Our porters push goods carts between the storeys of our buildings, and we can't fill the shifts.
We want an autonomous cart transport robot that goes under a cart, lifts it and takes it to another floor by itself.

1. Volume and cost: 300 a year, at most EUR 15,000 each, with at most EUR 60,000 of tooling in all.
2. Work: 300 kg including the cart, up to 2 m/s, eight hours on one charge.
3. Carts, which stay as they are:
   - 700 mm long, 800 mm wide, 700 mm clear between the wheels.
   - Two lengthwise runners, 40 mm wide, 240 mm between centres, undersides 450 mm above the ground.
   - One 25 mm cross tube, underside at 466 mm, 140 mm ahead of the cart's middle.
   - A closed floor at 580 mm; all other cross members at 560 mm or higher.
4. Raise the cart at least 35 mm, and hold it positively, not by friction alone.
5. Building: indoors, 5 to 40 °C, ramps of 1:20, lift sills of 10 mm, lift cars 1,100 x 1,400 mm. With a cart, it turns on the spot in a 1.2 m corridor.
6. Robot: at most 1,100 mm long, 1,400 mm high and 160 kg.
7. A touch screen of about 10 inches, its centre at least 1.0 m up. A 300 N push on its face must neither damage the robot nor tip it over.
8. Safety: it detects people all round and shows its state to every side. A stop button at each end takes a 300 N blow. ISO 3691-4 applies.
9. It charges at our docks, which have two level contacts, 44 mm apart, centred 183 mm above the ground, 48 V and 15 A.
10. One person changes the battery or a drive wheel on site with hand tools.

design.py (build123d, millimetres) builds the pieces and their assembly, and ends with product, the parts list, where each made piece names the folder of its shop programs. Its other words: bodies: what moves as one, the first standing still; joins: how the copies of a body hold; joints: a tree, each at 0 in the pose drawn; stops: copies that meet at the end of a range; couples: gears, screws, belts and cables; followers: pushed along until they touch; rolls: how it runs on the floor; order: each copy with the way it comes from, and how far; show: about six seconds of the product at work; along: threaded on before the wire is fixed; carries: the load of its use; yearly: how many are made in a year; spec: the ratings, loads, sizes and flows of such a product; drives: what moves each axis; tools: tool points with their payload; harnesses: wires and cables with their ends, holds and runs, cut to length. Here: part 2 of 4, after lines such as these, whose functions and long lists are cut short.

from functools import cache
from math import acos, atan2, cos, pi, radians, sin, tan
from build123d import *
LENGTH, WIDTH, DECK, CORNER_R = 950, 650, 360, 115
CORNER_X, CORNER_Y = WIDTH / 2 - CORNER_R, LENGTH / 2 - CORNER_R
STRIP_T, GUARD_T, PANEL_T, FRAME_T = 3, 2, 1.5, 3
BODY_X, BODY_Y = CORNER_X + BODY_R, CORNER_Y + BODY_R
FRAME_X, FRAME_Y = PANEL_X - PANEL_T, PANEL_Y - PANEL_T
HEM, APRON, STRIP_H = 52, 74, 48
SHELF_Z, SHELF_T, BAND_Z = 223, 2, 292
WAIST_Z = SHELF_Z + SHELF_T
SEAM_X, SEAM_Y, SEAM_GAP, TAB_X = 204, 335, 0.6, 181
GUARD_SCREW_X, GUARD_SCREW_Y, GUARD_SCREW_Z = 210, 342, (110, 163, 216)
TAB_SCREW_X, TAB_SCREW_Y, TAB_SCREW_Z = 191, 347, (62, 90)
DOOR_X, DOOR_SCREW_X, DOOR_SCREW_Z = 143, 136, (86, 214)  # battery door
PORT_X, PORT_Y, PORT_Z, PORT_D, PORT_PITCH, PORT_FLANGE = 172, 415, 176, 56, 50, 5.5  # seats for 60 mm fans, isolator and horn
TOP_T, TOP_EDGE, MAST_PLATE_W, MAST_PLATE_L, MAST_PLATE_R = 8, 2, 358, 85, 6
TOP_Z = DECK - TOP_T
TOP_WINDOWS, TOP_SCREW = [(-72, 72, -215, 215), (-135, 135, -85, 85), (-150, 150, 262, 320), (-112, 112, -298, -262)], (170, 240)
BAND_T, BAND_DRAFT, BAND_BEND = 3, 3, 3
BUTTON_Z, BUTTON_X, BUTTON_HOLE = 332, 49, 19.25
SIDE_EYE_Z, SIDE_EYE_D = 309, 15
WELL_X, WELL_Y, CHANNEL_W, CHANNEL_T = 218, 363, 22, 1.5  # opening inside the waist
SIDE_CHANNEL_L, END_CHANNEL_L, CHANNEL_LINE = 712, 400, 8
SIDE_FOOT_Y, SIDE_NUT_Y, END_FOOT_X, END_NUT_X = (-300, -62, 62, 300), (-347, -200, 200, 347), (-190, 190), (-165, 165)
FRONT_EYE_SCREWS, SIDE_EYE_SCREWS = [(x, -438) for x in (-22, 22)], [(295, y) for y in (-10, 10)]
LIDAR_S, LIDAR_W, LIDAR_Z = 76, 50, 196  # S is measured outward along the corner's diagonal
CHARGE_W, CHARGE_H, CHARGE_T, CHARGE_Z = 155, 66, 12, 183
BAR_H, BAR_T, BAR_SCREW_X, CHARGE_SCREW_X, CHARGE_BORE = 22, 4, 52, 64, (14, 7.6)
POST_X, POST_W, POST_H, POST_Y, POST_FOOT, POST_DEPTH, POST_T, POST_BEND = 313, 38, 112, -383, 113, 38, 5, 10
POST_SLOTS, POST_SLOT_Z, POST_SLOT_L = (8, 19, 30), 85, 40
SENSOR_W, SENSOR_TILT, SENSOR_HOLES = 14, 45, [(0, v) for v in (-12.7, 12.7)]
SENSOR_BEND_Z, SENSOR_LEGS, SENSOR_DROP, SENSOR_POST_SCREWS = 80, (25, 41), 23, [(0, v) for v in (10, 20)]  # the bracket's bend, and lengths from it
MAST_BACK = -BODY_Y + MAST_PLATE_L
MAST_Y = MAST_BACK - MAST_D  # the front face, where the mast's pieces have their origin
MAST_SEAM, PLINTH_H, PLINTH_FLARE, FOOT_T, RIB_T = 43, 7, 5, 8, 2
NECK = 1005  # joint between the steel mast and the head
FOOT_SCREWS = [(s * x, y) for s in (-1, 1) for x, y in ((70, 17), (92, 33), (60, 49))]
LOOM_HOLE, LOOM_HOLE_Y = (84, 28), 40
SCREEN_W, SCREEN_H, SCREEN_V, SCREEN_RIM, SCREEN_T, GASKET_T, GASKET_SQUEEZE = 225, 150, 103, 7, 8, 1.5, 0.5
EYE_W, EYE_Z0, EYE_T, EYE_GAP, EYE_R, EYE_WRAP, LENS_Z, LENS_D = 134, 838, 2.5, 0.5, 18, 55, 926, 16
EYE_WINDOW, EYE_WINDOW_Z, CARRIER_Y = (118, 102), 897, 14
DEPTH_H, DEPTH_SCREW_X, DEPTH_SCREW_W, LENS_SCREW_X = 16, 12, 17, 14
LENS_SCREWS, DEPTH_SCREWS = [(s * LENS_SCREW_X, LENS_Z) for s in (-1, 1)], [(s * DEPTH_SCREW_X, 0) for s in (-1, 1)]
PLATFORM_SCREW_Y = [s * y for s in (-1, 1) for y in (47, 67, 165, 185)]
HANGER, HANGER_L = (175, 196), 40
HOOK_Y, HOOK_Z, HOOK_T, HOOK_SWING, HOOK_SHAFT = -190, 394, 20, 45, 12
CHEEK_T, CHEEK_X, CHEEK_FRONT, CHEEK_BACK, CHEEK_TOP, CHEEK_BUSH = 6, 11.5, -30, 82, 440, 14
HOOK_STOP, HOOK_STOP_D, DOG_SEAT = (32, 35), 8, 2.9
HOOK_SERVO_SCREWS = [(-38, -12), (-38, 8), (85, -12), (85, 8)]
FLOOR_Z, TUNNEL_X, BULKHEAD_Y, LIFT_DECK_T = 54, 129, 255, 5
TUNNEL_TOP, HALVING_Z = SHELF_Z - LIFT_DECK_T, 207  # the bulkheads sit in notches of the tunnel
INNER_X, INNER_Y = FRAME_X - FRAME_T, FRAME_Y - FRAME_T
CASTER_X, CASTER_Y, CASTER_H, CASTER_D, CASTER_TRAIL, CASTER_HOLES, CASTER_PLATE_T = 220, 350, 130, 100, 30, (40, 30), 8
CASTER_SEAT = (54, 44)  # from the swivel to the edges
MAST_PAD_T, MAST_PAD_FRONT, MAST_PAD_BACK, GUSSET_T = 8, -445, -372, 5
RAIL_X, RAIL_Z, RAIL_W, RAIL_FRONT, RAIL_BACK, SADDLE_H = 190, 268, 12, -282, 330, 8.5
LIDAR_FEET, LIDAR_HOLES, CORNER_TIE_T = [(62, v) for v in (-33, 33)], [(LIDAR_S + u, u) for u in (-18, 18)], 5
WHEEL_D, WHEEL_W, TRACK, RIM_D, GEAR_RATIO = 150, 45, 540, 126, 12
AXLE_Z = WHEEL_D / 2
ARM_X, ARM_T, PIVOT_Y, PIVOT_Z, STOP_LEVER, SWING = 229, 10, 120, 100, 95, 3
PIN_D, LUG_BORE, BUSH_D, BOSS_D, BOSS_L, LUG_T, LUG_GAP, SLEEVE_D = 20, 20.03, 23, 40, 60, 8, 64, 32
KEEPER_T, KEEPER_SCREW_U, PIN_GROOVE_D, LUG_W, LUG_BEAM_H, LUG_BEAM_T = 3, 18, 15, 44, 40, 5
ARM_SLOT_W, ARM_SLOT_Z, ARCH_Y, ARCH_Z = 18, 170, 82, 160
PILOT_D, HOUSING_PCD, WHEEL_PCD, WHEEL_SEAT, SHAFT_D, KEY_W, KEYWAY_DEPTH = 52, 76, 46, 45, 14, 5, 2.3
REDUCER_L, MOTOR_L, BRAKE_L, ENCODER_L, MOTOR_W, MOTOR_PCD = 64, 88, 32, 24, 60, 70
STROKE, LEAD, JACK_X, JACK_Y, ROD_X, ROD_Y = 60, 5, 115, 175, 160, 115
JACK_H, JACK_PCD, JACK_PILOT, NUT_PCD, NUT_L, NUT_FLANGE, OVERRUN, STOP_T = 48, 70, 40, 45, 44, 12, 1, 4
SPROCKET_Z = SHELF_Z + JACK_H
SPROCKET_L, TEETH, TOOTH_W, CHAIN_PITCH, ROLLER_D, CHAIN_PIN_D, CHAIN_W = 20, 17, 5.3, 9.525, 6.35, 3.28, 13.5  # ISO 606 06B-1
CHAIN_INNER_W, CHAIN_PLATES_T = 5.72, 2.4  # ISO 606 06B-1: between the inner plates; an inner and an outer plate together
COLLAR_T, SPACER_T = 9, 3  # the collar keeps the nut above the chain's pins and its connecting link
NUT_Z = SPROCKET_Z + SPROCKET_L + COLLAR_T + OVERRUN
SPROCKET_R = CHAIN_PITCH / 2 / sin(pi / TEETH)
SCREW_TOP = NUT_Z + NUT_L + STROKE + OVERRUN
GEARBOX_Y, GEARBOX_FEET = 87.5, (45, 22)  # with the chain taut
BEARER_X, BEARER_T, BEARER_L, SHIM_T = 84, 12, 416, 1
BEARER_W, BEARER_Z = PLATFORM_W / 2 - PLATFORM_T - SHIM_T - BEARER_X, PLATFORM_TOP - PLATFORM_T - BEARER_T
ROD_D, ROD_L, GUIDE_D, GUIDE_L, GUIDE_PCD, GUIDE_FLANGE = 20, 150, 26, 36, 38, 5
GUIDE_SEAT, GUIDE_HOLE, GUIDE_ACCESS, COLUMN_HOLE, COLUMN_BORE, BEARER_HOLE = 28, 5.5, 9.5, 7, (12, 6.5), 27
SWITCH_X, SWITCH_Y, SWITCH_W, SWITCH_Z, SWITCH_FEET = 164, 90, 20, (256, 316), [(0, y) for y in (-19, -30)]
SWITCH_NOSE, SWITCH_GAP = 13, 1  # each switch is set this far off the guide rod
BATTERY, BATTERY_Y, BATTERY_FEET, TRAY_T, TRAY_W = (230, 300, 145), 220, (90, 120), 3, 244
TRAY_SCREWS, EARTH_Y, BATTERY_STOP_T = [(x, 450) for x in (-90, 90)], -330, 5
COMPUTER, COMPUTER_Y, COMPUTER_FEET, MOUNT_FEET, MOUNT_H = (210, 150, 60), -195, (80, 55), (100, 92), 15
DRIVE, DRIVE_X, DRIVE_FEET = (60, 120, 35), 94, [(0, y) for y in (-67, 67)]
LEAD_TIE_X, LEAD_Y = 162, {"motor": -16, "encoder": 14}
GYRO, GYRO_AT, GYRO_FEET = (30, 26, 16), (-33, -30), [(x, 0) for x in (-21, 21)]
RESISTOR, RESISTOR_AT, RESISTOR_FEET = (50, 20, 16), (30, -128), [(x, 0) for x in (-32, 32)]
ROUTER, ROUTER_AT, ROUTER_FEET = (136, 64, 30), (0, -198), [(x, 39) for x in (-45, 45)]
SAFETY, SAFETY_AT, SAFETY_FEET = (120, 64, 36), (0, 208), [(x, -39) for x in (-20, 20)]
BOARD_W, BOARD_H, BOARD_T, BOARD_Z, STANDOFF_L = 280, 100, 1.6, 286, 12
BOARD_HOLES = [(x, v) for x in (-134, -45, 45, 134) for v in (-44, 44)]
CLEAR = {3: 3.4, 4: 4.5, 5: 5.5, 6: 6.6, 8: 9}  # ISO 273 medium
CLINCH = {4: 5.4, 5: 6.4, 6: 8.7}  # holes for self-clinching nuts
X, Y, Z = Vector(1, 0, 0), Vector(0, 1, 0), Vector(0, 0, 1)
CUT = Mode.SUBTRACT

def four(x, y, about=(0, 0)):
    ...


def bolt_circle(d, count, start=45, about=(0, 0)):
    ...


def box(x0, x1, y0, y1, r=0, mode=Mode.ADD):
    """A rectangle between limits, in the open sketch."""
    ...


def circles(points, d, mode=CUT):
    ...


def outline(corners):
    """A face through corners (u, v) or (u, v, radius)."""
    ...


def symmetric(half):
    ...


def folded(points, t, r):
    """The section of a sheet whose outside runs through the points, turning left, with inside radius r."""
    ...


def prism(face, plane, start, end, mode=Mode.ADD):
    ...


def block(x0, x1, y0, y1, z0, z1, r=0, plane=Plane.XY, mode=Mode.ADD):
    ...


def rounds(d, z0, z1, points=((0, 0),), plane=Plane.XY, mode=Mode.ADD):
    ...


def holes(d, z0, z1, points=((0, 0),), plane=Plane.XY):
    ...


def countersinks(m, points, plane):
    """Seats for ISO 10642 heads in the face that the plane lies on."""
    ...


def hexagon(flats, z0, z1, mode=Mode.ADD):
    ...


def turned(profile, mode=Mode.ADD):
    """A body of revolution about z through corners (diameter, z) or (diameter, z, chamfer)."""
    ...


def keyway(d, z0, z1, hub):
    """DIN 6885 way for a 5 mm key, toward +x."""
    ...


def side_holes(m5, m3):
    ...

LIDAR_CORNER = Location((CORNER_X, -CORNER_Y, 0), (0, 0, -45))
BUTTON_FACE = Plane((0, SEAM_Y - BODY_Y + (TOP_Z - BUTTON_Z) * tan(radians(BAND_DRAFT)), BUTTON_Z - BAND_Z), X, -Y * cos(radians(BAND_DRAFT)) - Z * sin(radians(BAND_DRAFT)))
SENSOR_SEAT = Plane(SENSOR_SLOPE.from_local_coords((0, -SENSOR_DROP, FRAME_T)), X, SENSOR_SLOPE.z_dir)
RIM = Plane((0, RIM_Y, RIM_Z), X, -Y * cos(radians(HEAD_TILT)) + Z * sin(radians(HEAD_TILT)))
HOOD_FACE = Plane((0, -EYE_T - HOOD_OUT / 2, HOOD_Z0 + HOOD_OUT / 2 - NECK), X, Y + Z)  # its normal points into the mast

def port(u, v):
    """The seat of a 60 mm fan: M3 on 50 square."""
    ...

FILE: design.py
def make_tunnel():
    with BuildPart() as piece:
        height = TUNNEL_TOP - FLOOR_Z
        prism(folded([(-TUNNEL_X, height), (-TUNNEL_X, 0), (TUNNEL_X, 0), (TUNNEL_X, height)], FRAME_T, FRAME_T), Plane.XZ, -FRAME_Y, FRAME_Y)
        for x in (-TUNNEL_X - 11, 11):
            block(-52, 52, -30, 78, x, x + TUNNEL_X, 20, Plane.YZ, CUT)  # room for a motor
        for s in (-1, 1):
            holes(70, -WIDTH, WIDTH, [(s * 130, 72)], Plane.YZ)  # cooling air
            block(s * (BULKHEAD_Y - 0.3), s * (BULKHEAD_Y + FRAME_T + 0.3), HALVING_Z - FLOOR_Z, height, -WIDTH, WIDTH, 0, Plane.YZ, CUT)
            holes(PORT_D, -WIDTH, WIDTH, [(s * PORT_Y, PORT_Z - FLOOR_Z)], Plane.YZ)
        holes(3, -WIDTH, WIDTH, four(PORT_PITCH / 2, PORT_PITCH / 2, (-PORT_Y, PORT_Z - FLOOR_Z)), Plane.YZ)
        holes(CLEAR[4], 0, FRAME_T, four(*MOUNT_FEET, (0, COMPUTER_Y)))
        holes(CLINCH[5], 0, FRAME_T, [*TRAY_SCREWS, (0, EARTH_Y)])
        block(-75, 75, BATTERY_Y - 130, BATTERY_Y + 150, 0, FRAME_T, 25, mode=CUT)
        block(-70, 70, COMPUTER_Y - 70, COMPUTER_Y + 70, 0, FRAME_T, 25, mode=CUT)
    return piece.part


def bulkhead(headroom):
    """It straddles the tunnel's walls and spans between them down to this height."""
    with BuildPart() as piece:
        height, shoulder = TOP_Z - FLOOR_Z, SHELF_Z - FLOOR_Z
        prism(folded([(30, height), (0, height), (0, 0)], FRAME_T, FRAME_T), Plane.YZ, 3 - WELL_X, WELL_X - 3)
        block(-INNER_X, INNER_X, 0, FRAME_T, 0, shoulder)
        with BuildSketch(Plane.XZ):
            box(-TUNNEL_X, TUNNEL_X, 0, headroom - FLOOR_Z)
            for s in (-1, 1):
                box(s * (TUNNEL_X - FRAME_T - 0.5), s * (TUNNEL_X + 0.1), 0, HALVING_Z - FLOOR_Z)
                box(s * (RAIL_X - 38), s * (RAIL_X + 15), RAIL_Z - FLOOR_Z, height - 26, 6)
        extrude(amount=-FRAME_T, mode=CUT)
        holes(CLINCH[6], height - FRAME_T, height, [(s * TOP_SCREW[0], BULKHEAD_Y + FRAME_T - TOP_SCREW[1]) for s in (-1, 1)])
    return piece.part


def make_front_bulkhead():
    with BuildPart() as piece:
        add(bulkhead(160))
        block(-95, 95, SHELF_Z + 8 - FLOOR_Z, TOP_Z - 44 - FLOOR_Z, -FRAME_T, 0, 20, Plane.XZ, CUT)
        for s in (-1, 1):
            block(s * 175, s * 290, 100, SHELF_Z - FLOOR_Z - 22, -FRAME_T, 0, 15, Plane.XZ, CUT)
    return piece.part


def make_rear_bulkhead():
    with BuildPart() as piece:
        add(bulkhead(HALVING_Z))
        block(-95, 95, BOARD_Z - 25 - FLOOR_Z, BOARD_Z + 25 - FLOOR_Z, -FRAME_T, 0, 20, Plane.XZ, CUT)
        holes(4.2, -FRAME_T, 0, [(x, BOARD_Z + v - FLOOR_Z) for x, v in BOARD_HOLES], Plane.XZ)  # M3 clinch standoffs
        for x in (-ARM_X, ARM_X):
            block(x - ARM_SLOT_W / 2, x + ARM_SLOT_W / 2, -10, ARM_SLOT_Z - FLOOR_Z, -FRAME_T, 0, 4, Plane.XZ, CUT)
    return piece.part


def make_side_frame():
    with BuildPart() as piece:
        with BuildSketch():
            box(-CORNER_Y, CORNER_Y, FLOOR_Z - HEM, SHELF_Z - HEM)
            box(-ARCH_Y, ARCH_Y, -60, ARCH_Z - HEM, 50, CUT)  # the drive wheel comes off through this arch
            for s in (-1, 1):
                box(s * (ARCH_Y + 22), s * 238, 34, ARCH_Z + 15 - HEM, 12, CUT)  # reaches the pins and their keeper
                box(s * 274, s * 326, 60, SHELF_Z - HEM - 20, 12, CUT)
            side_holes(CLINCH[5], 3)
        extrude(amount=FRAME_T)
    return piece.part


def make_corner_post():
    with BuildPart() as piece:
        with BuildSketch():
            box(0, GUARD_SCREW_X + 7 - TUNNEL_X, FLOOR_Z - HEM, SHELF_Z - HEM)
            port(PORT_X - TUNNEL_X, PORT_Z - HEM)
            for x, heights, m in ((GUARD_SCREW_X, GUARD_SCREW_Z, 3), (TAB_SCREW_X, TAB_SCREW_Z, CLINCH[5]), (DOOR_SCREW_X, DOOR_SCREW_Z, CLINCH[4])):
                circles([(x - TUNNEL_X, z - HEM) for z in heights], m)
        extrude(amount=FRAME_T / 2, both=True)
    return piece.part


def make_caster_plate():
    with BuildPart() as piece:
        with BuildSketch():
            x, y, (u, v) = TUNNEL_X - CASTER_X, CASTER_Y - BULKHEAD_Y - FRAME_T, CASTER_SEAT
            add(outline([(x, y), (x, -v), (u, -v, 12), (u, y)]))
            circles([(x, y)], 16)  # clears the weld in the corner
            circles(four(*CASTER_HOLES), 8)
        extrude(amount=CASTER_PLATE_T / 2, both=True)
    return piece.part


def make_corner_tie():
    """Joins side frame and corner post, and carries a lidar."""
    with BuildPart() as piece:
        x, y = INNER_X - CORNER_X, CORNER_Y - INNER_Y
        with BuildSketch():
            add(outline([(-7, y), (7, y), (x, 0), (x, 25), (x - 16, 25, 5), (-7, y + 34, 5)]))
            with Locations(Pos(-CORNER_X, CORNER_Y) * LIDAR_CORNER):
                circles(LIDAR_FEET, 5)
                circles(LIDAR_HOLES[:1], 8)
        extrude(amount=CORNER_TIE_T)
    return piece.part


def make_battery_stop():
    """The pack seats on it with the tray's holes over their nuts."""
    with BuildPart() as piece:
        block(-80, 80, 0, 16, 0, BATTERY_STOP_T)
    return piece.part


UNIT_SCREWS = [(x + u, y + v) for (x, y), feet in (((DRIVE_X, 0), DRIVE_FEET), ((-DRIVE_X, 0), DRIVE_FEET), (GYRO_AT, GYRO_FEET),
                                                  (RESISTOR_AT, RESISTOR_FEET), (ROUTER_AT, ROUTER_FEET), (SAFETY_AT, SAFETY_FEET), ((-SWITCH_X, SWITCH_Y), SWITCH_FEET)) for u, v in feet]


def make_lift_deck():
    with BuildPart() as piece:
        with BuildSketch():
            edge, waist, wing = JACK_X + 44, LEAD_TIE_X + 11, PIVOT_Y + LUG_W / 2 + 6
            add(outline(symmetric([(edge, -BULKHEAD_Y), (edge, -76, 10), (INNER_X, -76), (INNER_X, -50), (waist, -50, 10), (waist, 50, 10), (INNER_X, 50),
                                   (INNER_X, wing), (edge, wing, 10), (edge, BULKHEAD_Y)])))
            box(0, 56, -105, 45, 12, CUT)
            circles(four(JACK_X, JACK_Y), JACK_PILOT + 0.2)
            circles([p for jack in four(JACK_X, JACK_Y) for p in bolt_circle(JACK_PCD, 4, about=jack)] + four(*GEARBOX_FEET, (0, GEARBOX_Y)), 5)
            circles(UNIT_SCREWS + four(WELL_X + CHANNEL_LINE, SIDE_FOOT_Y[2]), 4)
        extrude(amount=LIFT_DECK_T)
    return piece.part


def make_pivot_lug():
    """One leg stands under the lift deck and bears the weight; the other takes the thrust to the rear bulkhead."""
    with BuildPart() as piece:
        with BuildSketch():
            root, top, half = BULKHEAD_Y - PIVOT_Y, TUNNEL_TOP - PIVOT_Z, LUG_W / 2
            add(outline([(-half, -half, 18), (root, -half), (root, half), (half, half, 20), (half, top), (-half, top)]))
            circles([(0, 0), (STOP_LEVER, 0)], LUG_BORE)
            circles([(STOP_LEVER / 2 + s * KEEPER_SCREW_U, 0) for s in (-1, 1)], 5)
        extrude(amount=LUG_T / 2, both=True)
    return piece.part


def make_lug_beam():
    """A rib under the lift deck that carries the lugs' load to the tunnel and the side frame."""
    with BuildPart() as piece:
        half = (INNER_X - TUNNEL_X) / 2
        block(-half, half, -LUG_BEAM_H, 0, 0, LUG_BEAM_T)
    return piece.part


def make_mast_gusset():
    with BuildPart() as piece:
        with BuildSketch():
            back = BULKHEAD_Y + FRAME_T
            top, nose, knee = TOP_Z - MAST_PAD_T - TUNNEL_TOP, back + MAST_PAD_FRONT, back - WELL_Y + 5
            add(outline([(0, -16), (0, top), (nose, top), (nose, top - 16, 3), (knee, BAND_Z + 8 - TUNNEL_TOP, 3), (knee, -16, 3)]))
            box(knee + 18, -14, 22, top - 26, 14, CUT)
        extrude(amount=GUSSET_T / 2, both=True)
    return piece.part


def make_mast_pad():
    with BuildPart() as piece:
        with BuildSketch():
            box(-TUNNEL_X - 10, TUNNEL_X + 10, MAST_PAD_FRONT - MAST_Y, MAST_PAD_BACK - MAST_Y, 5)
            box(-LOOM_HOLE[0] / 2, LOOM_HOLE[0] / 2, LOOM_HOLE_Y - LOOM_HOLE[1] / 2, 100, 8, CUT)
            circles(FOOT_SCREWS, 8)
        extrude(amount=MAST_PAD_T)
    return piece.part


def make_loom_rail():
    with BuildPart() as piece:
        block(-RAIL_W / 2, RAIL_W / 2, RAIL_FRONT, RAIL_BACK + RAIL_W / 2, 0, FRAME_T, 2)
    return piece.part


def make_cross_rail():
    with BuildPart() as piece:
        block(RAIL_W / 2 - RAIL_X, RAIL_X - RAIL_W / 2, -RAIL_W / 2, RAIL_W / 2, 0, FRAME_T)
    return piece.part


def make_charge_strap():
    with BuildPart() as piece:
        with BuildSketch():
            Rectangle(2 * (TUNNEL_X - FRAME_T) - 0.2, 18)
            circles([(s * CHARGE_SCREW_X, 0) for s in (-1, 1)], 6)
        extrude(amount=CASTER_PLATE_T)
    return piece.part


def make_lidar_seat():
    with BuildPart() as piece:
        with BuildSketch():
            box(LIDAR_S - LIDAR_W / 2, LIDAR_S + LIDAR_W / 2, -LIDAR_W / 2, LIDAR_W / 2, 3)
            u, v = LIDAR_FEET[1]
            box(u - 7, u + 7, -v - 7, v + 7, 3)
            circles(LIDAR_FEET, CLEAR[5])
            circles(LIDAR_HOLES, CLEAR[3])
        extrude(amount=FRAME_T)
    return piece.part


def make_battery_tray():
    with BuildPart() as piece:
        x = TRAY_W / 2
        prism(folded([(-x, 22), (-x, 0), (x, 0), (x, 22)], TRAY_T, 4), Plane.XZ, BATTERY_Y - INNER_Y + 3, BATTERY[1] / 2)
        holes(CLEAR[4], 0, TRAY_T, four(*BATTERY_FEET))
        countersinks(4, four(*BATTERY_FEET), -Plane.XY)
        holes(CLEAR[5], 0, TRAY_T, [(u, y - BATTERY_Y) for u, y in TRAY_SCREWS])
        block(-50, 50, 190, 222, 0, TRAY_T, 12, mode=CUT)  # hand hold
    return piece.part


def make_computer_tray():
    with BuildPart() as piece:
        with BuildSketch():
            RectangleRounded(2 * MOUNT_FEET[0] + 24, 2 * MOUNT_FEET[1] + 24, 10)
            RectangleRounded(130, 110, 15, mode=CUT)
            circles(four(*MOUNT_FEET) + four(*COMPUTER_FEET), CLEAR[4])
        extrude(amount=TRAY_T)
    return piece.part


def make_distribution_board():
    with BuildPart() as piece:
        with BuildSketch():
            Rectangle(BOARD_W, BOARD_H)
            circles(BOARD_HOLES, 3.2)
        extrude(amount=BOARD_T)
    return piece.part


# ---------------------------------------------------------------- drives and suspension

AXLE = (-PIVOT_Y, AXLE_Z - PIVOT_Z)
WHEEL_Z0 = TRACK / 2 - WHEEL_W / 2 - ARM_X - ARM_T / 2
WHEEL_Z1 = WHEEL_Z0 + WHEEL_W


def make_swing_arm():
    with BuildPart() as piece:
        window = SLEEVE_D / 2 + STOP_LEVER * sin(radians(SWING))
        (u, v), pad_u, pad_v = AXLE, CASTER_Y - CASTER_SEAT[1] - PIVOT_Y, CASTER_H + CASTER_PLATE_T - PIVOT_Z
        with BuildSketch():
            add(outline([(u - 38, v - 39, 10), (u + 38, v - 39, 10), (-45, -38, 30), (STOP_LEVER + 22, -38, 15), (pad_u, pad_v - 14, 5), (pad_u, pad_v), (pad_u + 80, pad_v),
                         (pad_u + 80, pad_v + 12, 6), (pad_u - 10, pad_v + 34, 30), (STOP_LEVER, 40, 30), (-20, 38, 30), (u - 38, v + 39, 10)]))
            box(STOP_LEVER - SLEEVE_D / 2 - 4, STOP_LEVER + SLEEVE_D / 2 + 4, -window, window, 14, CUT)
            circles([(0, 0)], BOSS_D + 0.2)
            circles([AXLE], PILOT_D)
            circles(bolt_circle(HOUSING_PCD, 4, about=AXLE), CLEAR[6])
        extrude(amount=ARM_T / 2, both=True)
    return piece.part


def make_caster_pad():
    with BuildPart() as piece:
        with BuildSketch():
            RectangleRounded(2 * CASTER_SEAT[0], 2 * CASTER_SEAT[1], 12)
            circles(four(*CASTER_HOLES), 8)
        extrude(amount=CASTER_PLATE_T)
    return piece.part


def make_pivot_boss(stock=0):
    """The bore keeps stock through welding, and is then reamed H7 for the bushes."""
    with BuildPart() as piece:
        z, bore, lead_in = BOSS_L / 2, BUSH_D - 2 * stock, 0.5 + stock
        turned([(bore, -z, lead_in), (BOSS_D, -z, 1), (BOSS_D, z, 1), (bore, z, lead_in)])
    return piece.part


def make_pivot_pin():
    with BuildPart() as piece:
        d, length = PIN_D, LUG_GAP + 2 * LUG_T
        turned([(0, -length), (d, -length, 1), (d, 8, 1), (0, 8)])
        turned([(PIN_GROOVE_D, -0.1), (PIN_D, -0.1), (PIN_D, KEEPER_T + 0.1), (PIN_GROOVE_D, KEEPER_T + 0.1)], CUT)
    return piece.part


def make_pin_keeper():
    with BuildPart() as piece:
        with BuildSketch():
            RectangleRounded(STOP_LEVER - PIN_GROOVE_D - 0.6, PIN_D + 4, 3)
            circles([(s * KEEPER_SCREW_U, 0) for s in (-1, 1)], CLEAR[5])
        extrude(amount=KEEPER_T)
    return piece.part


def tube(bore, d, length):
    with BuildPart() as piece:
        turned([(bore, 0), (d, 0), (d, length), (bore, length)])
    return piece.part


def make_stop_sleeve():
    return tube(PIN_D, SLEEVE_D, LUG_GAP - 1)


def make_bearing_housing():
    with BuildPart() as piece:
        pilot = PILOT_D - 0.04
        turned([(42, -5, 0.5), (pilot, -5, 0.5), (pilot, 0), (90, 0, 0.5), (90, 8, 0.5), (58, 8), (58, 37, 0.5), (47, 37, 0.8), (47, 1), (42, 1)])  # 6005 seats, H7
        turned([(46, 25), (49.5, 25), (49.5, 26.85), (46, 26.85)], CUT)  # DIN 472 groove
        holes(CLEAR[6], 0, 8, bolt_circle(HOUSING_PCD, 4))
    return piece.part


def make_wheel_axle():
    with BuildPart() as piece:
        turned([(SHAFT_D, -4, 0.5), (25.01, -4, 0.8), (25.01, 25), (30, 25, 0.8), (30, 38), (60, 38, 0.5), (60, WHEEL_SEAT, 0.5), (29.95, WHEEL_SEAT),
                (29.95, WHEEL_SEAT + 5, 0.5), (SHAFT_D, WHEEL_SEAT + 5, 0.5)])  # 6005 seats, k6
        turned([(23.9, -0.3), (26, -0.3), (26, 1), (23.9, 1)], CUT)  # DIN 471 groove
        keyway(SHAFT_D, -4, WHEEL_SEAT + 5, hub=True)
        holes(6, 38, WHEEL_SEAT, bolt_circle(WHEEL_PCD, 6, 0))
    return piece.part


def make_wheel_hub():
    with BuildPart() as piece:
        inside, web = RIM_D - 12, WHEEL_SEAT + 6
        turned([(30, WHEEL_SEAT, 0.8), (inside, WHEEL_SEAT, 2), (inside, WHEEL_Z0, 0.5), (RIM_D, WHEEL_Z0), (RIM_D, WHEEL_Z1), (inside + 2, WHEEL_Z1), (inside - 14, web), (30, web, 0.5)])
        holes(CLEAR[6], WHEEL_SEAT, web, bolt_circle(WHEEL_PCD, 6, 0))
    return piece.part


def make_tyre():
    with BuildPart() as piece:
        turned([(RIM_D, WHEEL_Z0), (WHEEL_D, WHEEL_Z0), (WHEEL_D, WHEEL_Z1), (RIM_D, WHEEL_Z1)])
        fillet(piece.edges().filter_by(GeomType.CIRCLE).group_by(SortBy.RADIUS)[-1], 5)
    return piece.part


def make_reducer():
    with BuildPart() as piece:
        face, back = -ARM_T, -ARM_T - REDUCER_L
        block(-34, 34, -34, 34, face - 12, face, 5)
        block(-MOTOR_W / 2, MOTOR_W / 2, -MOTOR_W / 2, MOTOR_W / 2, back, back + 16, 4)
        rounds(MOTOR_W - 1, back, face)
        rounds(PILOT_D - 0.04, face, face + 4)
        turned([(0, back), (50, back), (50, back + 4), (46, back + 4), (46, face - 6), (20, face - 6), (20, face + 4), (0, face + 4)], CUT)
        holes(6, face - 12, face, bolt_circle(HOUSING_PCD, 4))
        holes(5, back, back + 14, bolt_circle(MOTOR_PCD, 4))
    return piece.part


def make_reducer_carrier():
    with BuildPart() as piece:
        turned([(0, -36), (44, -36), (44, -16.2), (19.95, -16.2), (19.95, -6), (SHAFT_D - 0.02, -6), (SHAFT_D - 0.02, 25, 0.8), (0, 25)])
        keyway(SHAFT_D, -2, 23, hub=False)
    return piece.part


def make_reducer_sun():
    with BuildPart() as piece:
        turned([(SHAFT_D, -68, 0.5), (30, -68), (30, -54), (45.9, -54), (45.9, -46), (22, -46), (22, -41), (12, -41), (12, -36.3), (0, -36.3), (0, -43.5), (SHAFT_D, -43.5)])
        keyway(SHAFT_D, -68, -46, hub=True)
    return piece.part


def make_wheel_motor():
    """60 frame servo: 50 pilot, M5 on a 70 circle."""
    with BuildPart() as piece:
        half = MOTOR_W / 2
        block(-half, half, -half, half, -MOTOR_L, -7)
        chamfer(piece.edges().filter_by(Axis.Z), 18)
        block(-half, half, -half, half, -7, 0, 4)
        rounds(49.96, 0, 3)
        block(-19, 19, half - 8, half + 20, -26, -8, 3)  # lead outlet
        turned([(0, -MOTOR_L), (15, -MOTOR_L), (15, 10 - MOTOR_L), (33, 10 - MOTOR_L), (33, -12), (15, -12), (15, 3), (0, 3)], CUT)
        holes(CLEAR[5], -7, 0, bolt_circle(MOTOR_PCD, 4))
        holes(10, -MOTOR_L, -7, bolt_circle(MOTOR_PCD, 4))
    return piece.part


def make_wheel_rotor():
    with BuildPart() as piece:
        tail, disc = -MOTOR_L - BRAKE_L, -MOTOR_L - 12
        turned([(0, tail - 12), (36, tail - 12), (36, tail - 10), (10, tail - 10), (10, disc), (44, disc), (44, disc + 4), (14.95, disc + 4), (14.95, 10.2 - MOTOR_L),
                (32, 10.2 - MOTOR_L), (32, -12.2), (14.95, -12.2), (14.95, 3), (SHAFT_D, 3), (SHAFT_D, 30, 0.5), (0, 30)])
        block(0, SHAFT_D / 2 + 2, -KEY_W / 2, KEY_W / 2, 8, 27)  # its key
    return piece.part


def make_wheel_brake():
    with BuildPart() as piece:
        turned([(16, 0), (58, 0), (58, -BRAKE_L, 1), (12, -BRAKE_L), (12, -12.3), (46, -12.3), (46, -7.7), (16, -7.7)])
    return piece.part


def make_wheel_encoder():
    with BuildPart() as piece:
        turned([(44, 0), (52, 0), (52, -ENCODER_L, 3), (0, -ENCODER_L), (0, 6 - ENCODER_L), (44, 6 - ENCODER_L)])
    return piece.part


def make_caster_top():
    with BuildPart() as piece:
        block(-50, 50, -40, 40, -5, 0, 8)
        turned([(0, -5), (68, -5), (68, -11, 1), (20, -11), (20, -17), (30, -17), (30, -21), (0, -21)])
        holes(CLEAR[8], -5, 0, four(*CASTER_HOLES))
    return piece.part


def make_caster_fork():
    with BuildPart() as piece:
        axle = (CASTER_TRAIL, CASTER_D / 2 - CASTER_H)
        turned([(20.1, -11.05), (68, -11.05, 1), (68, -25, 4), (0, -25), (0, -21.2), (30.4, -21.2), (30.4, -16.9), (20.1, -16.9)])
        prism(outline([(-26, -24), (axle[0] - 12, axle[1] - 16, 10), (axle[0] + 20, axle[1] - 16, 10), (28, -24)]), Plane.YZ, -7, 7)
        rounds(14, -31, 31, [axle], Plane.YZ)
        for s in (-1, 1):
            rounds(26, s * 27.2, s * 31, [axle], Plane.YZ)
    return piece.part


def make_caster_wheel():
    with BuildPart() as piece:
        turned([(14.1, 7.1), (34, 7.1), (34, 9), (CASTER_D, 9), (CASTER_D, 31), (82, 31), (76, 24), (40, 24), (34, 27.1), (14.1, 27.1)])
        fillet(piece.edges().filter_by(GeomType.CIRCLE).group_by(SortBy.RADIUS)[-1], 4)
    return piece.part


# ---------------------------------------------------------------- lift

def make_jack_housing():
    with BuildPart() as piece:
        turned([(30, -4, 0.5), (JACK_PILOT, -4, 0.5), (JACK_PILOT, 0), (82, 0, 0.5), (82, 7, 0.5), (48, 7), (48, JACK_H - 1, 0.5), (35, JACK_H - 1, 0.5), (35, 20), (30, 20)])  # 7202 seats, H7
        turned([(34, 42), (37, 42), (37, 43.6), (34, 43.6)], CUT)  # DIN 472 groove
        holes(CLEAR[5], 0, 7, bolt_circle(JACK_PCD, 4))
    return piece.part


def make_stop_collar():
    with BuildPart() as piece:
        turned([(15.1, 0), (32, 0), (32, COLLAR_T, 0.5), (15.1, COLLAR_T, 0.5)])
    return piece.part


def make_jack_spacer():
    """Spreads the locknut's load over the bearing's inner ring."""
    with BuildPart() as piece:
        turned([(12.1, 0, 0.3), (21, 0, 0.3), (21, SPACER_T, 0.3), (12.1, SPACER_T, 0.3)])
    return piece.part


def make_stop_washer():
    with BuildPart() as piece:
        with BuildSketch():
            Circle(12)
            circles([(0, 0)], CLEAR[6])
        extrude(amount=STOP_T)
    return piece.part


def make_lift_column():
    with BuildPart() as piece:
        length = BEARER_Z - NUT_Z - NUT_FLANGE
        turned([(35, 0, 0.5), (58, 0, 0.5), (58, length, 0.5), (35, length, 0.5)])
        for z in (0, length - 15):
            holes(5, z, z + 15, bolt_circle(NUT_PCD, 4))
    return piece.part


def make_guide_rod():
    with BuildPart() as piece:
        turned([(0, -ROD_L), (ROD_D, -ROD_L, 1), (ROD_D, 0, 0.5), (0, 0)])
        holes(8, -18, 0)
    return piece.part


def make_guide_bush():
    with BuildPart() as piece:
        bore = ROD_D + 0.1
        turned([(bore, -GUIDE_L, 0.5), (GUIDE_D - 0.1, -GUIDE_L, 0.5), (GUIDE_D - 0.1, 0), (48, 0, 0.5), (48, GUIDE_FLANGE, 0.5), (bore, GUIDE_FLANGE, 0.8)])
        holes(GUIDE_HOLE, 0, GUIDE_FLANGE, bolt_circle(GUIDE_PCD, 4))
    return piece.part


BEARER_SECTION = [(0, 0), (BEARER_W, 0), (BEARER_W, BEARER_T - 3), (BEARER_W - 3, BEARER_T), (0, BEARER_T)]
BEARER_JACKS = [(JACK_X - BEARER_X, s * JACK_Y) for s in (-1, 1)]
COLUMN_SCREWS = [p for jack in BEARER_JACKS for p in bolt_circle(NUT_PCD, 4, about=jack)]


def make_bearer():
    with BuildPart() as piece:
        prism(outline(BEARER_SECTION), Plane.XZ, -BEARER_L / 2, BEARER_L / 2)
        rods = [(ROD_X - BEARER_X, s * ROD_Y) for s in (-1, 1)]
        holes(BEARER_HOLE, 0, BEARER_T, BEARER_JACKS)
        holes(5, 0, BEARER_T, [(HANGER[0] - BEARER_X, s * HANGER[1]) for s in (-1, 1)])
        with Locations(*((*p, BEARER_T) for p in COLUMN_SCREWS)):
            CounterBoreHole(COLUMN_HOLE / 2, COLUMN_BORE[0] / 2, COLUMN_BORE[1])
        holes(CLEAR[8], 0, BEARER_T, rods)
        countersinks(8, rods, Plane.XY.offset(BEARER_T))
        holes(GUIDE_ACCESS, 0, BEARER_T, [p for rod in rods for p in bolt_circle(GUIDE_PCD, 4, about=rod)])
        holes(4, BEARER_W - 12, BEARER_W, [(y, 4.5) for y in PLATFORM_SCREW_Y], Plane.YZ)
    return piece.part


def make_platform_shim():
    """Fills the gap between a bearer and the coated pan; it is picked from 0.5 to 1.5 thick."""
    with BuildPart() as piece:
        with BuildSketch():
            Rectangle(BEARER_L - 20, BEARER_T - 3)
            circles([(y, 0) for y in PLATFORM_SCREW_Y], CLEAR[4])
        extrude(amount=SHIM_T)
    return piece.part


def make_switch_bracket():
    with BuildPart() as piece:
        prism(folded([(-37, 0), (0, 0), (0, SWITCH_Z[1] + 13 - SHELF_Z)], FRAME_T, FRAME_T), Plane.YZ, -SWITCH_W / 2, SWITCH_W / 2)
        holes(CLEAR[4], 0, FRAME_T, SWITCH_FEET)
        with BuildSketch(Plane.XZ):  # each switch is set to the guide rod's end, 4 mm either way
            with Locations(*((0, z - SHELF_Z) for z in SWITCH_Z)):
                SlotCenterToCenter(8, 8.4, rotation=90)
        extrude(amount=FRAME_T, mode=CUT)
    return piece.part


def make_ball_screw():
    """From the sprocket's upper face."""
    with BuildPart() as piece:
        top = SCREW_TOP - SPROCKET_Z - SPROCKET_L
        turned([(0, -60), (12, -60, 0.6), (12, -47), (15, -47, 0.5), (15, COLLAR_T), (19.9, COLLAR_T), (19.9, top, 0.5), (0, top)])
        holes(6, top - 14, top)
        keyway(15, -18, -2, hub=False)
    return piece.part

def make_ball_nut():
    """FSI 20-5: 34 body, 57 flange, M5 on a 45 circle."""
    with BuildPart() as piece:
        turned([(20, 0), (57, 0, 0.5), (57, NUT_FLANGE, 0.5), (34, NUT_FLANGE), (34, NUT_L, 1), (20, NUT_L)])
        holes(CLEAR[5], 0, NUT_FLANGE, bolt_circle(NUT_PCD, 4))
        holes(9.5, 0, 5.5, bolt_circle(NUT_PCD, 4))
    return piece.part


def make_sprocket():
    with BuildPart() as piece:
        with BuildSketch():
            Circle(SPROCKET_R + 1.8)
            circles(bolt_circle(2 * SPROCKET_R, TEETH, 0), ROLLER_D + 0.15)
        extrude(amount=-TOOTH_W)
        rounds(38, -SPROCKET_L + 2, 0)
        rounds(21, -SPROCKET_L - 6, 0)
        holes(15, -SPROCKET_L - 6, 0)
        keyway(15, -SPROCKET_L - 6, 0, hub=True)
    return piece.part


def chain_runs(out):
    """The straights of the chain, moved outward from its pitch line."""
    jacks = [(Vector(p), SPROCKET_R + out) for p in four(JACK_X, JACK_Y)]
    wheels = [*jacks[:2], (Vector(0, GEARBOX_Y), out - SPROCKET_R), *jacks[2:]]
    runs = []
    for (a, ra), (b, rb) in zip(wheels, wheels[1:] + wheels[:1]):
        angle = atan2((b - a).Y, (b - a).X) - acos((ra - rb) / (b - a).length)
        normal = Vector(cos(angle), sin(angle))
        runs.append((a + normal * ra, b + normal * rb))
    return runs


def chain_face(out):
    runs = chain_runs(out)
    with BuildSketch() as face:
        with BuildLine():
            for (a, b), (c, _) in zip(runs, runs[1:] + runs[:1]):
                Line(a, b)
                TangentArc(b, c, tangent=b - a)
        make_face()
    return face.sketch


def make_chain():
    with BuildPart() as piece:
        plates, pins = chain_face(4.1) - chain_face(-4.1), chain_face(CHAIN_PIN_D / 2) - chain_face(-CHAIN_PIN_D / 2)
        inside = CHAIN_INNER_W / 2
        outside = inside + CHAIN_PLATES_T
        for s in (-1, 1):
            prism(plates, Plane.XY, s * inside, s * outside)
            prism(pins, Plane.XY, s * outside, s * CHAIN_W / 2)
        rollers = [a + (b - a).normalized() * (k * CHAIN_PITCH) for a, b in chain_runs(0) for k in range(2, int((b - a).length / CHAIN_PITCH) - 1)]
        rounds(ROLLER_D, -inside, inside, rollers)
    return piece.part


def make_lift_gearmotor():
    with BuildPart() as piece:
        block(-52, 52, -36, 36, 0, 7, 4)
        with BuildSketch():
            with Locations(*four(*GEARBOX_FEET)):
                SlotCenterToCenter(12, CLEAR[5], rotation=90)  # tensions the chain
        extrude(amount=7, mode=CUT)
        block(-35, 35, -38, 36, 0, 40, 10)
        block(-2, 58, 1, 58, 38, 140, 8, Plane.XZ)  # motor and brake
        block(0, 56, 3, 56, 140, 192, 3, Plane.XZ)  # encoder and drive
        turned([(0, 6), (58, 6), (58, 30), (20.05, 30), (20.05, 40), (0, 40)], CUT)
        sockets("Lift gearmotor")
    return piece.part


def make_lift_worm_wheel():
    with BuildPart() as piece:
        top = JACK_H + SPROCKET_L
        turned([(0, 6.1), (57, 6.1), (57, 29.9), (20, 29.9), (20, JACK_H - 6), (15, JACK_H - 6), (15, top - 0.3, 0.5), (0, top - 0.3)])
        holes(6, top - 12, top)
        keyway(15, top - 18, top - 2, hub=False)
    return piece.part


def make_hook_servo():
    """From its mounting face, which lies on the cheek."""
    with BuildPart() as piece:
        block(-46, 93, -20, 16, 0, 4, 4)
        block(-26, 26, -21, 21, 0, 44, 6)
        rounds(36, 26, 76, [(-2, 24)], Plane.YZ)
        turned([(0, 30), (36, 30), (36, 8), (HOOK_SHAFT, 8), (HOOK_SHAFT, 0), (0, 0)], CUT)
        holes(CLEAR[5], 0, 4, HOOK_SERVO_SCREWS)
        sockets("Hook servo")
    return piece.part


def make_hook_shaft():
    with BuildPart() as piece:
        d, end = HOOK_SHAFT - 0.04, -2 * (CHEEK_X + CHEEK_T) - 1
        turned([(0, end), (d, end, 0.8), (d, 8.1), (35, 8.1), (35, 29.9), (0, 29.9)])
        holes(4.05, DOG_SEAT, HOOK_SHAFT, [(0, -CHEEK_X - CHEEK_T)], Plane.XZ)  # takes the set screw's dog point
    return piece.part


# ---------------------------------------------------------------- bought electrics

# width, height and depth of what enters the socket; round plugs have a diameter and a depth
PLUGS = {"XT60": (15.5, 8.2, 8), "XT30": (10.2, 5.2, 6), "RJ45": (11.7, 6.6, 13), "USB-A": (12, 4.5, 12), "USB-C": (8.3, 2.4, 6.5), "SMA": (4.2, 4), "M8 3": (5.5, 7),
         "JST XH 2": (7.3, 5.7, 5),
         "pluggable 5.08 2": (10.2, 15, 8), "pluggable 5.08 5": (25.4, 15, 8), **{f"Micro-Fit 2x{n}": (3 * n + 0.9, 6.9, 6) for n in range(2, 13)}}

# unit: {socket: (plug, mouth, way out, way along the pins)}, in the unit's own coordinates
SOCKETS = {
    "Battery": {"power": ("XT60", (40, 150, 116), Y, X), "charge": ("XT60", (8, 150, 116), Y, X), "data": ("Micro-Fit 2x2", (-40, 150, 116), Y, X)},
    "Computer": {name: (plug, (x, -75, 34), -Y, X) for name, plug, x in (
        ("power", "Micro-Fit 2x2", -92), ("left", "USB-A", -70), ("depth", "USB-A", -44), ("net", "RJ45", -18), ("colour", "USB-A", 4), ("front", "USB-A", 70), ("right", "USB-A", 92))},
    "Router": {**{name: ("RJ45", (x, -32, 17), -Y, X) for name, x in (("rear", -54), ("net", -18), ("screen", 24), ("front", 54))},
               "power": ("Micro-Fit 2x2", (-40, -22, 30), Z, X), "right": ("SMA", (68, -24, 20), X, Y), "left": ("SMA", (-68, -24, 20), -X, Y)},
    "Safety controller": {"left": ("Micro-Fit 2x6", (-36, 20, 36), Z, X), "right": ("Micro-Fit 2x11", (36, 20, 36), Z, X), "rear": ("Micro-Fit 2x7", (-2, 8, 36), Z, X),
                          "board": ("Micro-Fit 2x8", (-36, -4, 36), Z, X), "module": ("Micro-Fit 2x2", (36, -4, 36), Z, X)},
    "Servo drive": {"motor": ("pluggable 5.08 5", (30, LEAD_Y["motor"], 12), X, Y), "encoder": ("Micro-Fit 2x4", (30, LEAD_Y["encoder"], 11), X, Y), "supply": ("XT30", (30, 45, 20), X, Y),
                    "control": ("Micro-Fit 2x6", (30, -47, 20), X, Y), "resistor": ("pluggable 5.08 2", (-18, -60, 18), -Y, X)},
    "Inertial sensor": {"data": ("Micro-Fit 2x2", (0, 0, 16), Z, Y)},
    "Lift gearmotor": {"supply": ("XT30", (56, -182, 44), X, Y), "control": ("Micro-Fit 2x3", (56, -164, 44), X, Y)},
    "Lidar": {"net": ("RJ45", (-25, 11, 12), -X, Y), "power": ("Micro-Fit 2x4", (-25, -11, 12), -X, Y)},
    "Hook servo": {"pins": ("Micro-Fit 2x2", (76, -2, 24), X, Z)},
    "Lift switch": {"pins": ("M8 3", (0, 0, -17), -Z, X)},
    "Fan": {"pins": ("JST XH 2", (0, 25.5, 25), Z, X)},
    "Speaker": {"pins": ("JST XH 2", (0, 0, 24), Z, X)},
    "Lamp": {"pins": ("JST XH 2", (0, 0, -16), -Z, X)},
    "Cart sensor": {"pins": ("M8 3", (0, -16, 14), -Y, X)},
    "Stop button": {"pins": ("Micro-Fit 2x2", (0, 0, -24), -Z, X)},
    "Push button": {"pins": ("Micro-Fit 2x2", (0, 0, -24), -Z, X)},
    "Release switch": {"pins": ("Micro-Fit 2x2", (0, 0, -24), -Z, X)},
    "Front camera": {"usb": ("USB-C", (44, 0, 11), X, Y)},
    "Side camera": {"usb": ("USB-C", (-12, 0, 14), -X, Y)},
    "Depth camera": {"usb": ("USB-C", (-30, 0, 24), Z, X)},
    "Colour camera": {"usb": ("USB-C", (0, -16, -8), -Y, X)},
    "Screen": {"net": ("RJ45", (-10, -40, -9), X, Y)},
}


def sockets(unit):
    for plug, mouth, out, row in SOCKETS.get(unit, {}).values():
        (w, *h, depth), face = (size + 0.3 for size in PLUGS[plug]), Plane(mouth, row, out)
        if h:
            block(-w / 2, w / 2, -h[0] / 2, h[0] / 2, -depth, 0, plane=face, mode=CUT)
        else:
            holes(w, -depth, 0, plane=face)
        if plug == "XT60":
            rounds(3.5, -depth, -0.5, [(-3.6, 0), (3.6, 0)], face)


def cased(unit, size, feet, fins=0):
    """An electronic unit with lugs for M4 screws"""
    with BuildPart() as piece:
        w, d, h = size
        block(-w / 2, w / 2, -d / 2, d / 2, 0, h, 2)
        for x, y in feet:
            block(x - 8, x + 8, y - 8, y + 8, 0, 3, 2)
        holes(CLEAR[4], 0, 3, feet)
        for k in range(fins):
            block(-w / 2, w / 2, 8 - 7 * k, 12 - 7 * k, h - 6, h, mode=CUT)
        sockets(unit)
    return piece.part


def make_battery():
    with BuildPart() as piece:
        w, d, h = BATTERY
        block(-w / 2, w / 2, -d / 2, d / 2, 0, h, 6)
        block(-60, 60, d / 2 - 10, d / 2 + 32, 56, 68, 8)
        block(-50, 50, d / 2, d / 2 + 24, 56, 68, mode=CUT)  # handle
        holes(4, 0, 12, four(*BATTERY_FEET))
        sockets("Battery")
    return piece.part


def make_computer():
    with BuildPart() as piece:
        w, d, h = COMPUTER
        block(-w / 2, w / 2, -d / 2, d / 2, 0, h, 3)
        with BuildSketch(Plane.XY.offset(h)):
            with GridLocations(10, 1, 19, 1):
                Rectangle(6, d)
        extrude(amount=-12, mode=CUT)
        holes(4, 0, 10, four(*COMPUTER_FEET))
        sockets("Computer")
    return piece.part


def make_rubber_mount():
    with BuildPart() as piece:
        rounds(20, 0, MOUNT_H)
        for z in (0, MOUNT_H - 6):
            holes(4, z, z + 6)
    return piece.part


def port_flange():
    block(-30, 30, -30, 30, 0, PORT_FLANGE, 4)
    holes(CLEAR[3], 0, PORT_FLANGE, four(PORT_PITCH / 2, PORT_PITCH / 2))


def make_fan():
    with BuildPart() as piece:
        port_flange()
        rounds(59, 5, 25)
        holes(PORT_D, 0, 25)
        rounds(24, 0, 25)
        for z in (0, 23.5):  # finger guards
            for y in range(-21, 22, 7):
                half = (29 ** 2 - y ** 2) ** 0.5
                block(-half, half, y - 0.8, y + 0.8, z, z + 1.5)
        with Locations(*(Rot(0, 0, 360 * k / 7) * Pos(18.5, 0, 12) * Rot(40, 0, 0) for k in range(7))):
            Box(17, 14, 1)
        block(-6, 6, 21, 30, 18.5, 25)
        sockets("Fan")
    return piece.part


def make_speaker():
    with BuildPart() as piece:
        port_flange()
        turned([(0, 5), (54, 5), (34, 15), (34, 24, 1), (0, 24)])
        turned([(0, 0), (50, 0), (16, 9), (0, 7)], CUT)
        sockets("Speaker")
    return piece.part


def make_isolator():
    with BuildPart() as piece:
        port_flange()
        turned([(0, -4), (40, -4), (40, 0), (46, 0), (46, 34, 2), (0, 34)])
        block(-4, 4, -19, 19, -9.5, -4, 2)
    return piece.part


def make_lidar():
    with BuildPart() as piece:
        block(-LIDAR_W / 2, LIDAR_W / 2, -LIDAR_W / 2, LIDAR_W / 2, 0, 33, 6)
        turned([(0, 33), (47, 33), (47, 38), (44, 39), (42, 66), (43, 66), (43, 71, 2), (0, 71)])
        holes(3, 0, 8, [(u - LIDAR_S, v) for u, v in LIDAR_HOLES])
        sockets("Lidar")
    return piece.part


def make_stop_button():
    with BuildPart() as piece:
        turned([(0, -24), (19, -24), (19, 0), (24, 0), (24, 3), (16, 3), (16, 6), (32, 6), (32, 13), (0, 13)])
        fillet(piece.edges().group_by(Axis.Z)[-1], 4)
        sockets("Stop button")
    return piece.part


def make_push_button():
    with BuildPart() as piece:
        turned([(0, -24), (19, -24), (19, 0), (22, 0), (22, 2, 1), (17, 2), (17, 1), (16, 1), (16, 2), (0, 2)])
        sockets("Push button")
    return piece.part


def make_release_switch():
    with BuildPart() as piece:
        add(make_push_button())
        block(-1, 1, -4, 4, -8, 2, mode=CUT)
    return piece.part


def make_lamp():
    with BuildPart() as piece:
        turned([(0, -16), (16, -16), (16, 0), (20, 0), (20, 3, 1.5), (0, 3)])
        sockets("Lamp")
    return piece.part


def make_lift_switch():
    with BuildPart() as piece:
        turned([(0, -17), (8, -17, 0.5), (8, SWITCH_NOSE, 0.5), (0, SWITCH_NOSE)])
        sockets("Lift switch")
    return piece.part


def make_cart_sensor():
    with BuildPart() as piece:
        block(-SENSOR_W / 2, SENSOR_W / 2, -16, 16, 0, 22, 2)
        holes(3, 0, 8, SENSOR_HOLES)
        holes(8, 21, 22, [(0, s * 6) for s in (-1, 1)])
        sockets("Cart sensor")
    return piece.part


def make_front_camera():
    with BuildPart() as piece:
        block(-44, 44, -10, 10, 0, 22, 2)
        with BuildSketch(Plane.XZ):
            with Locations((0, 10)):
                SlotOverall(82, 11)
        extrude(amount=27)
        holes(7, 26.5, 27, [(x, 10) for x in (-28, -10, 28)], Plane.XZ)
        holes(3, 0, 8, [(x, 0) for x, _ in FRONT_EYE_SCREWS])
        sockets("Front camera")
    return piece.part


def make_side_camera():
    with BuildPart() as piece:
        axis = [(0, SIDE_EYE_Z - BAND_Z - BAND_T)]
        block(-12, 12, -16, 16, 0, 26, 2)
        rounds(SIDE_EYE_D - 1.5, 12, 24, axis, Plane.YZ)
        holes(8, 23.5, 24, axis, Plane.YZ)
        holes(3, 0, 8, [(0, y) for _, y in SIDE_EYE_SCREWS])
        sockets("Side camera")
    return piece.part


def make_depth_camera():
    with BuildPart() as piece:
        block(-43, 43, -DEPTH_H / 2, DEPTH_H / 2, 3, 24, 2)
        holes(3, -DEPTH_H / 2, 0, [(x, DEPTH_SCREW_W) for x, _ in DEPTH_SCREWS], Plane.XZ)
        holes(7, 3, 3.5, [(x, 0) for x in (-28, -10, 28)])
        sockets("Depth camera")
    return piece.part


def make_colour_camera():
    with BuildPart() as piece:
        block(-19, 19, -8, 8, -3, 0, 2)
        block(-9, 9, -16, 10, -14, 0, 1)
        rounds(LENS_D - 1, 0, CARRIER_Y + 2)
        holes(9, CARRIER_Y + 1.5, CARRIER_Y + 2)
        holes(CLEAR[3], -3, 0, [(s * LENS_SCREW_X, 0) for s in (-1, 1)])
        sockets("Colour camera")
    return piece.part


def make_screen():
    with BuildPart() as piece:
        x, y = SCREEN_W / 2 + SCREEN_RIM, SCREEN_H / 2 + SCREEN_RIM
        block(-x, x, -y, y, 0, SCREEN_T, 3)
        block(-72, -10, -62, 10, -18, 0, 3)  # its computer
        sockets("Screen")
    return piece.part


def led_strip(length):
    with BuildPart() as piece:
        block(-length / 2, length / 2, -6, 6, 0, 2)
        with BuildSketch(Plane.XY.offset(2)):
            with GridLocations(25, 1, length // 25, 1):
                Rectangle(5, 5)
        extrude(amount=1.5)
    return piece.part


def make_antenna():
    with BuildPart() as piece:
        block(-10, 10, -45, 45, 0, 5, 3)
    return piece.part


def make_tie_mount():
    with BuildPart() as piece:
        block(-10, 10, -10, 10, 0, 2, 2)
        block(-4, 4, -5, 5, 2, SADDLE_H)
        block(-4, 4, -2.5, 2.5, 2, SADDLE_H - 1.5, mode=CUT)
    return piece.part


def make_antistatic_strap():
    with BuildPart() as piece:
        prism(folded([(100, 2 - FLOOR_Z), (18, 0), (-12, 0)], 2, 10), Plane.YZ, -10, 10)
        holes(CLEAR[5], -2, 0)
    return piece.part


def make_mast_grommet():
    with BuildPart() as piece:
        x, y = LOOM_HOLE[0] / 2, LOOM_HOLE[1] / 2
        block(-x - 0.2, x + 0.2, -y - 0.2, y + 0.2, -FOOT_T - TOP_T + 1, 0, 8.2)
        block(-x - 3, x + 3, -y - 3, y + 3, 0, 2, 11)
        block(1.5 - x, x - 1.5, 1.5 - y, y - 1.5, -20, 2, 6.5, mode=CUT)
    return piece.part


# ---------------------------------------------------------------- standard parts

@cache
def screw(standard, m, length):
    with BuildPart() as piece:
        shank = [(0, -length), (m, -length, min(0.12 * m, 0.6))]
        if standard == "ISO4762":
            head, top, key = {3: (5.5, 3, 2.5), 4: (7, 4, 3), 5: (8.5, 5, 4), 6: (10, 6, 5), 8: (13, 8, 6)}[m]
            turned(shank + [(m, 0), (head, 0), (head, top, 0.1 * m), (0, top)])
        elif standard == "ISO7380":
            head, top, key = {3: (5.7, 1.65, 2), 4: (7.6, 2.2, 2.5), 5: (9.5, 2.75, 3), 6: (10.5, 3.3, 4)}[m]
            turned(shank + [(m, 0), (head, 0), (head, 0.15 * top), (0.9 * head, 0.4 * top), (0.46 * head, top), (0, top)])
        else:
            top, key = 0, {4: 2.5, 5: 3, 8: 5}[m]
            turned(shank + [(m, -0.62 * m), (2.24 * m, 0), (0, 0)])
        hexagon(key, top - 0.4 * m, top, CUT)
    return piece.part


def washer_screw(m, length, d, t):
    with BuildPart() as piece:
        turned([(0, 0), (d, 0), (d, t), (0, t)])
        with Locations((0, 0, t)):
            add(screw("ISO4762", m, length))
    return piece.part


def nut(m, flats, height):
    with BuildPart() as piece:
        hexagon(flats, 0, height)
        holes(m, 0, height)
    return piece.part


def insert(m, length):
    with BuildPart() as piece:
        turned([(m, -length), (m + 1, -length), (m + 1, 0), (m, 0)])
    return piece.part


def flanged(bore, d, length, flange_d, flange_t):
    with BuildPart() as piece:
        turned([(bore, -length), (d, -length), (d, 0), (flange_d, 0), (flange_d, flange_t), (bore, flange_t)])
    return piece.part


def clinch_nut(m):
    return flanged(m, CLINCH[m], 0.9, *{4: (7.9, 2), 5: (8.7, 2), 6: (11, 4)}[m])


def make_hook_set_screw():
    with BuildPart() as piece:
        turned([(0, -12), (4, -12), (4, -8.75), (6, -8.75, 0.6), (6, 0), (0, 0)])
        hexagon(3, -3.5, 0, CUT)
    return piece.part


def make_skirt_hanger():
    with BuildPart() as piece:
        turned([(0, -9.5), (5, -9.5, 0.6), (5, 0), (6, 0), (6, HANGER_L), (10, HANGER_L), (10, HANGER_L + 4.5, 0.5), (0, HANGER_L + 4.5)])
        hexagon(3, HANGER_L + 2, HANGER_L + 4.5, CUT)
    return piece.part


def circlip(bore, d, t):
    with BuildPart() as piece:
        add(tube(bore, d, t))
        block(-d, 0, -2, 2, 0, t, mode=CUT)
    return piece.part


def key(length):
    with BuildPart() as piece:
        block(0, KEY_W, -KEY_W / 2, KEY_W / 2, 0, length)
    return piece.part


# ---------------------------------------------------------------- where each copy stands

def at(origin, up=Z):
    """A place whose z axis points the given way; sketches on upright faces keep their heights."""
    up = Vector(up)
    return Plane(origin, X if abs(up.Z) > 0.9 else Z.cross(up), up).location


def both(*places):
    """These places, and the same again half a turn round the robot."""
    return [*places, *(Rot(0, 0, 180) * place for place in places)]


def on(places, points=((0, 0),), z=0, up=Z):
    return [place * at((*p, z), up) for place in places for p in points]


FLOOR = [Location()]
OVER = Rot(0, 180, 0)
SIDES = (1, -1)
MAST, HEAD = Pos(0, MAST_Y, DECK), Pos(0, MAST_Y, NECK)
BEZEL, HOOD = [HEAD * RIM.location], [HEAD * HOOD_FACE.location]
MAST_FACE, MAST_REAR = [at((0, MAST_Y, 0), -Y)], [at((0, MAST_BACK, 0), Y)]
ENDS, FLANKS = both(at((0, -FRAME_Y, 0), -Y)), both(at((FRAME_X, 0, 0), X))
HUBS = both(at((ARM_X + ARM_T / 2, 0, AXLE_Z), X))
MOTORS = on(HUBS, z=-ARM_T - REDUCER_L)
PIVOTS = [at((s * ARM_X, PIVOT_Y, PIVOT_Z), X) for s in SIDES]
KEEPERS = [at((s * (ARM_X + LUG_GAP / 2 + LUG_T), PIVOT_Y + STOP_LEVER / 2, PIVOT_Z), X * s) for s in SIDES]
CASTERS = on(FLOOR, four(CASTER_X, CASTER_Y), CASTER_H)
JACKS, RODS, GEARBOX = on(FLOOR, four(JACK_X, JACK_Y)), on(FLOOR, four(ROD_X, ROD_Y)), [Pos(0, GEARBOX_Y)]
HOOK = [at((0, HOOK_Y, HOOK_Z), X)]
LIDARS = both(LIDAR_CORNER)
CHARGER = [at((0, CHARGE_T - BODY_Y, CHARGE_Z), -Y)]
SIDE_CHANNELS, END_CHANNELS = both(Location((WELL_X, 0, WAIST_Z), (0, 0, -90))), both(Location((0, -WELL_Y, WAIST_Z), (0, 0, 180)))
BANDS = both(Pos(0, -SEAM_Y, BAND_Z))
BUTTON_FACES = [band * BUTTON_FACE.offset(0.05).location for band in BANDS]  # on the paint
PUSH_BUTTONS = on(BUTTON_FACES[:1], [(s * BUTTON_X, 0) for s in SIDES])
RELEASE_SWITCH = on(BUTTON_FACES[1:], [(BUTTON_X, 0)])
PORTS = [at((-TUNNEL_X, -PORT_Y, PORT_Z), -X), at((-PORT_X, INNER_Y, PORT_Z), -Y), at((TUNNEL_X, -PORT_Y, PORT_Z), X), at((PORT_X, INNER_Y, PORT_Z), -Y)]
SENSOR_BRACKETS = [at((s * (POST_X - POST_SLOTS[0]), POST_Y + POST_T, DECK + SENSOR_BEND_Z), Y) for s in SIDES]
SENSORS = [bracket * SENSOR_SEAT.location for bracket in SENSOR_BRACKETS]
SWITCHES = [at((-SWITCH_X, SWITCH_Y, z), Y) for z in SWITCH_Z]
BATTERY_TRAY, COMPUTER_TRAY = [Pos(0, BATTERY_Y, FLOOR_Z + FRAME_T)], [Pos(0, COMPUTER_Y, FLOOR_Z + FRAME_T + MOUNT_H)]

STEEL, SHEET, STAINLESS, ALLOY, SOFT_ALLOY = "mild steel S235", "steel DC01", "stainless steel 304", "aluminium 6061-T6", "aluminium 5052-H32"
STRONG_STEEL = "structural steel S355"
WHITE, BLACK, GREY, GLOW = "#e4e4e6 paint", "#1b1c20 paint", "#4a4d53 paint", "#b4f6f4 plastic"

# name: (material, finish, places)
MADE = {
    "Tunnel": (STEEL, GREY, [Pos(0, 0, FLOOR_Z)]),
    "Front bulkhead": (STEEL, GREY, [Pos(0, -BULKHEAD_Y - FRAME_T, FLOOR_Z)]),
    "Rear bulkhead": (STEEL, GREY, both(Pos(0, -BULKHEAD_Y - FRAME_T, FLOOR_Z))[1:]),
    "Side frame": (STEEL, GREY, on(FLANKS, [(0, HEM)], -FRAME_T)),
    "Corner post": (STEEL, GREY, [at((x, y, HEM), -Y * x) for x, y in four(TUNNEL_X, FRAME_Y - FRAME_T / 2)]),
    "Caster plate": (STEEL, GREY, [place * Pos(0, 0, CASTER_PLATE_T / 2) * turn for place, turn in zip(CASTERS[::3], (Rot(), OVER))]),
    "Corner tie": (STEEL, GREY, both(Pos(CORNER_X, -CORNER_Y, LIDAR_Z - FRAME_T - CORNER_TIE_T))),
    "Battery stop": (STEEL, GREY, [at((0, BATTERY_Y - BATTERY[1] / 2 - 0.1, FLOOR_Z + FRAME_T), -Y)]),
    "Lift deck": (STEEL, GREY, [Pos(0, 0, TUNNEL_TOP)]),
    "Pivot lug": (STEEL, GREY, [pivot * Pos(0, 0, s * (LUG_GAP + LUG_T) / 2) for pivot in PIVOTS for s in SIDES]),
    "Lug beam": (STEEL, GREY, [at((s * (TUNNEL_X + INNER_X) / 2, PIVOT_Y - LUG_W / 2, TUNNEL_TOP), -Y) for s in SIDES]),
    "Mast gusset": (STEEL, GREY, [at((s * (TUNNEL_X + GUSSET_T / 2), -BULKHEAD_Y - FRAME_T, TUNNEL_TOP), X) for s in SIDES]),
    "Mast pad": (STEEL, GREY, [Pos(0, MAST_Y, TOP_Z - MAST_PAD_T)]),
    "Loom rail": (STEEL, GREY, [Pos(s * RAIL_X, 0, RAIL_Z) for s in SIDES]),
    "Cross rail": (STEEL, GREY, [Pos(0, RAIL_BACK, RAIL_Z)]),
    "Charge strap": (STEEL, GREY, on(CHARGER, z=-CASTER_PLATE_T)),
    "Lidar seat": (SOFT_ALLOY, "aluminium", on(LIDARS, z=LIDAR_Z - FRAME_T)),
    "Battery tray": (SOFT_ALLOY, "aluminium", BATTERY_TRAY),
    "Computer tray": (SOFT_ALLOY, "aluminium", COMPUTER_TRAY),
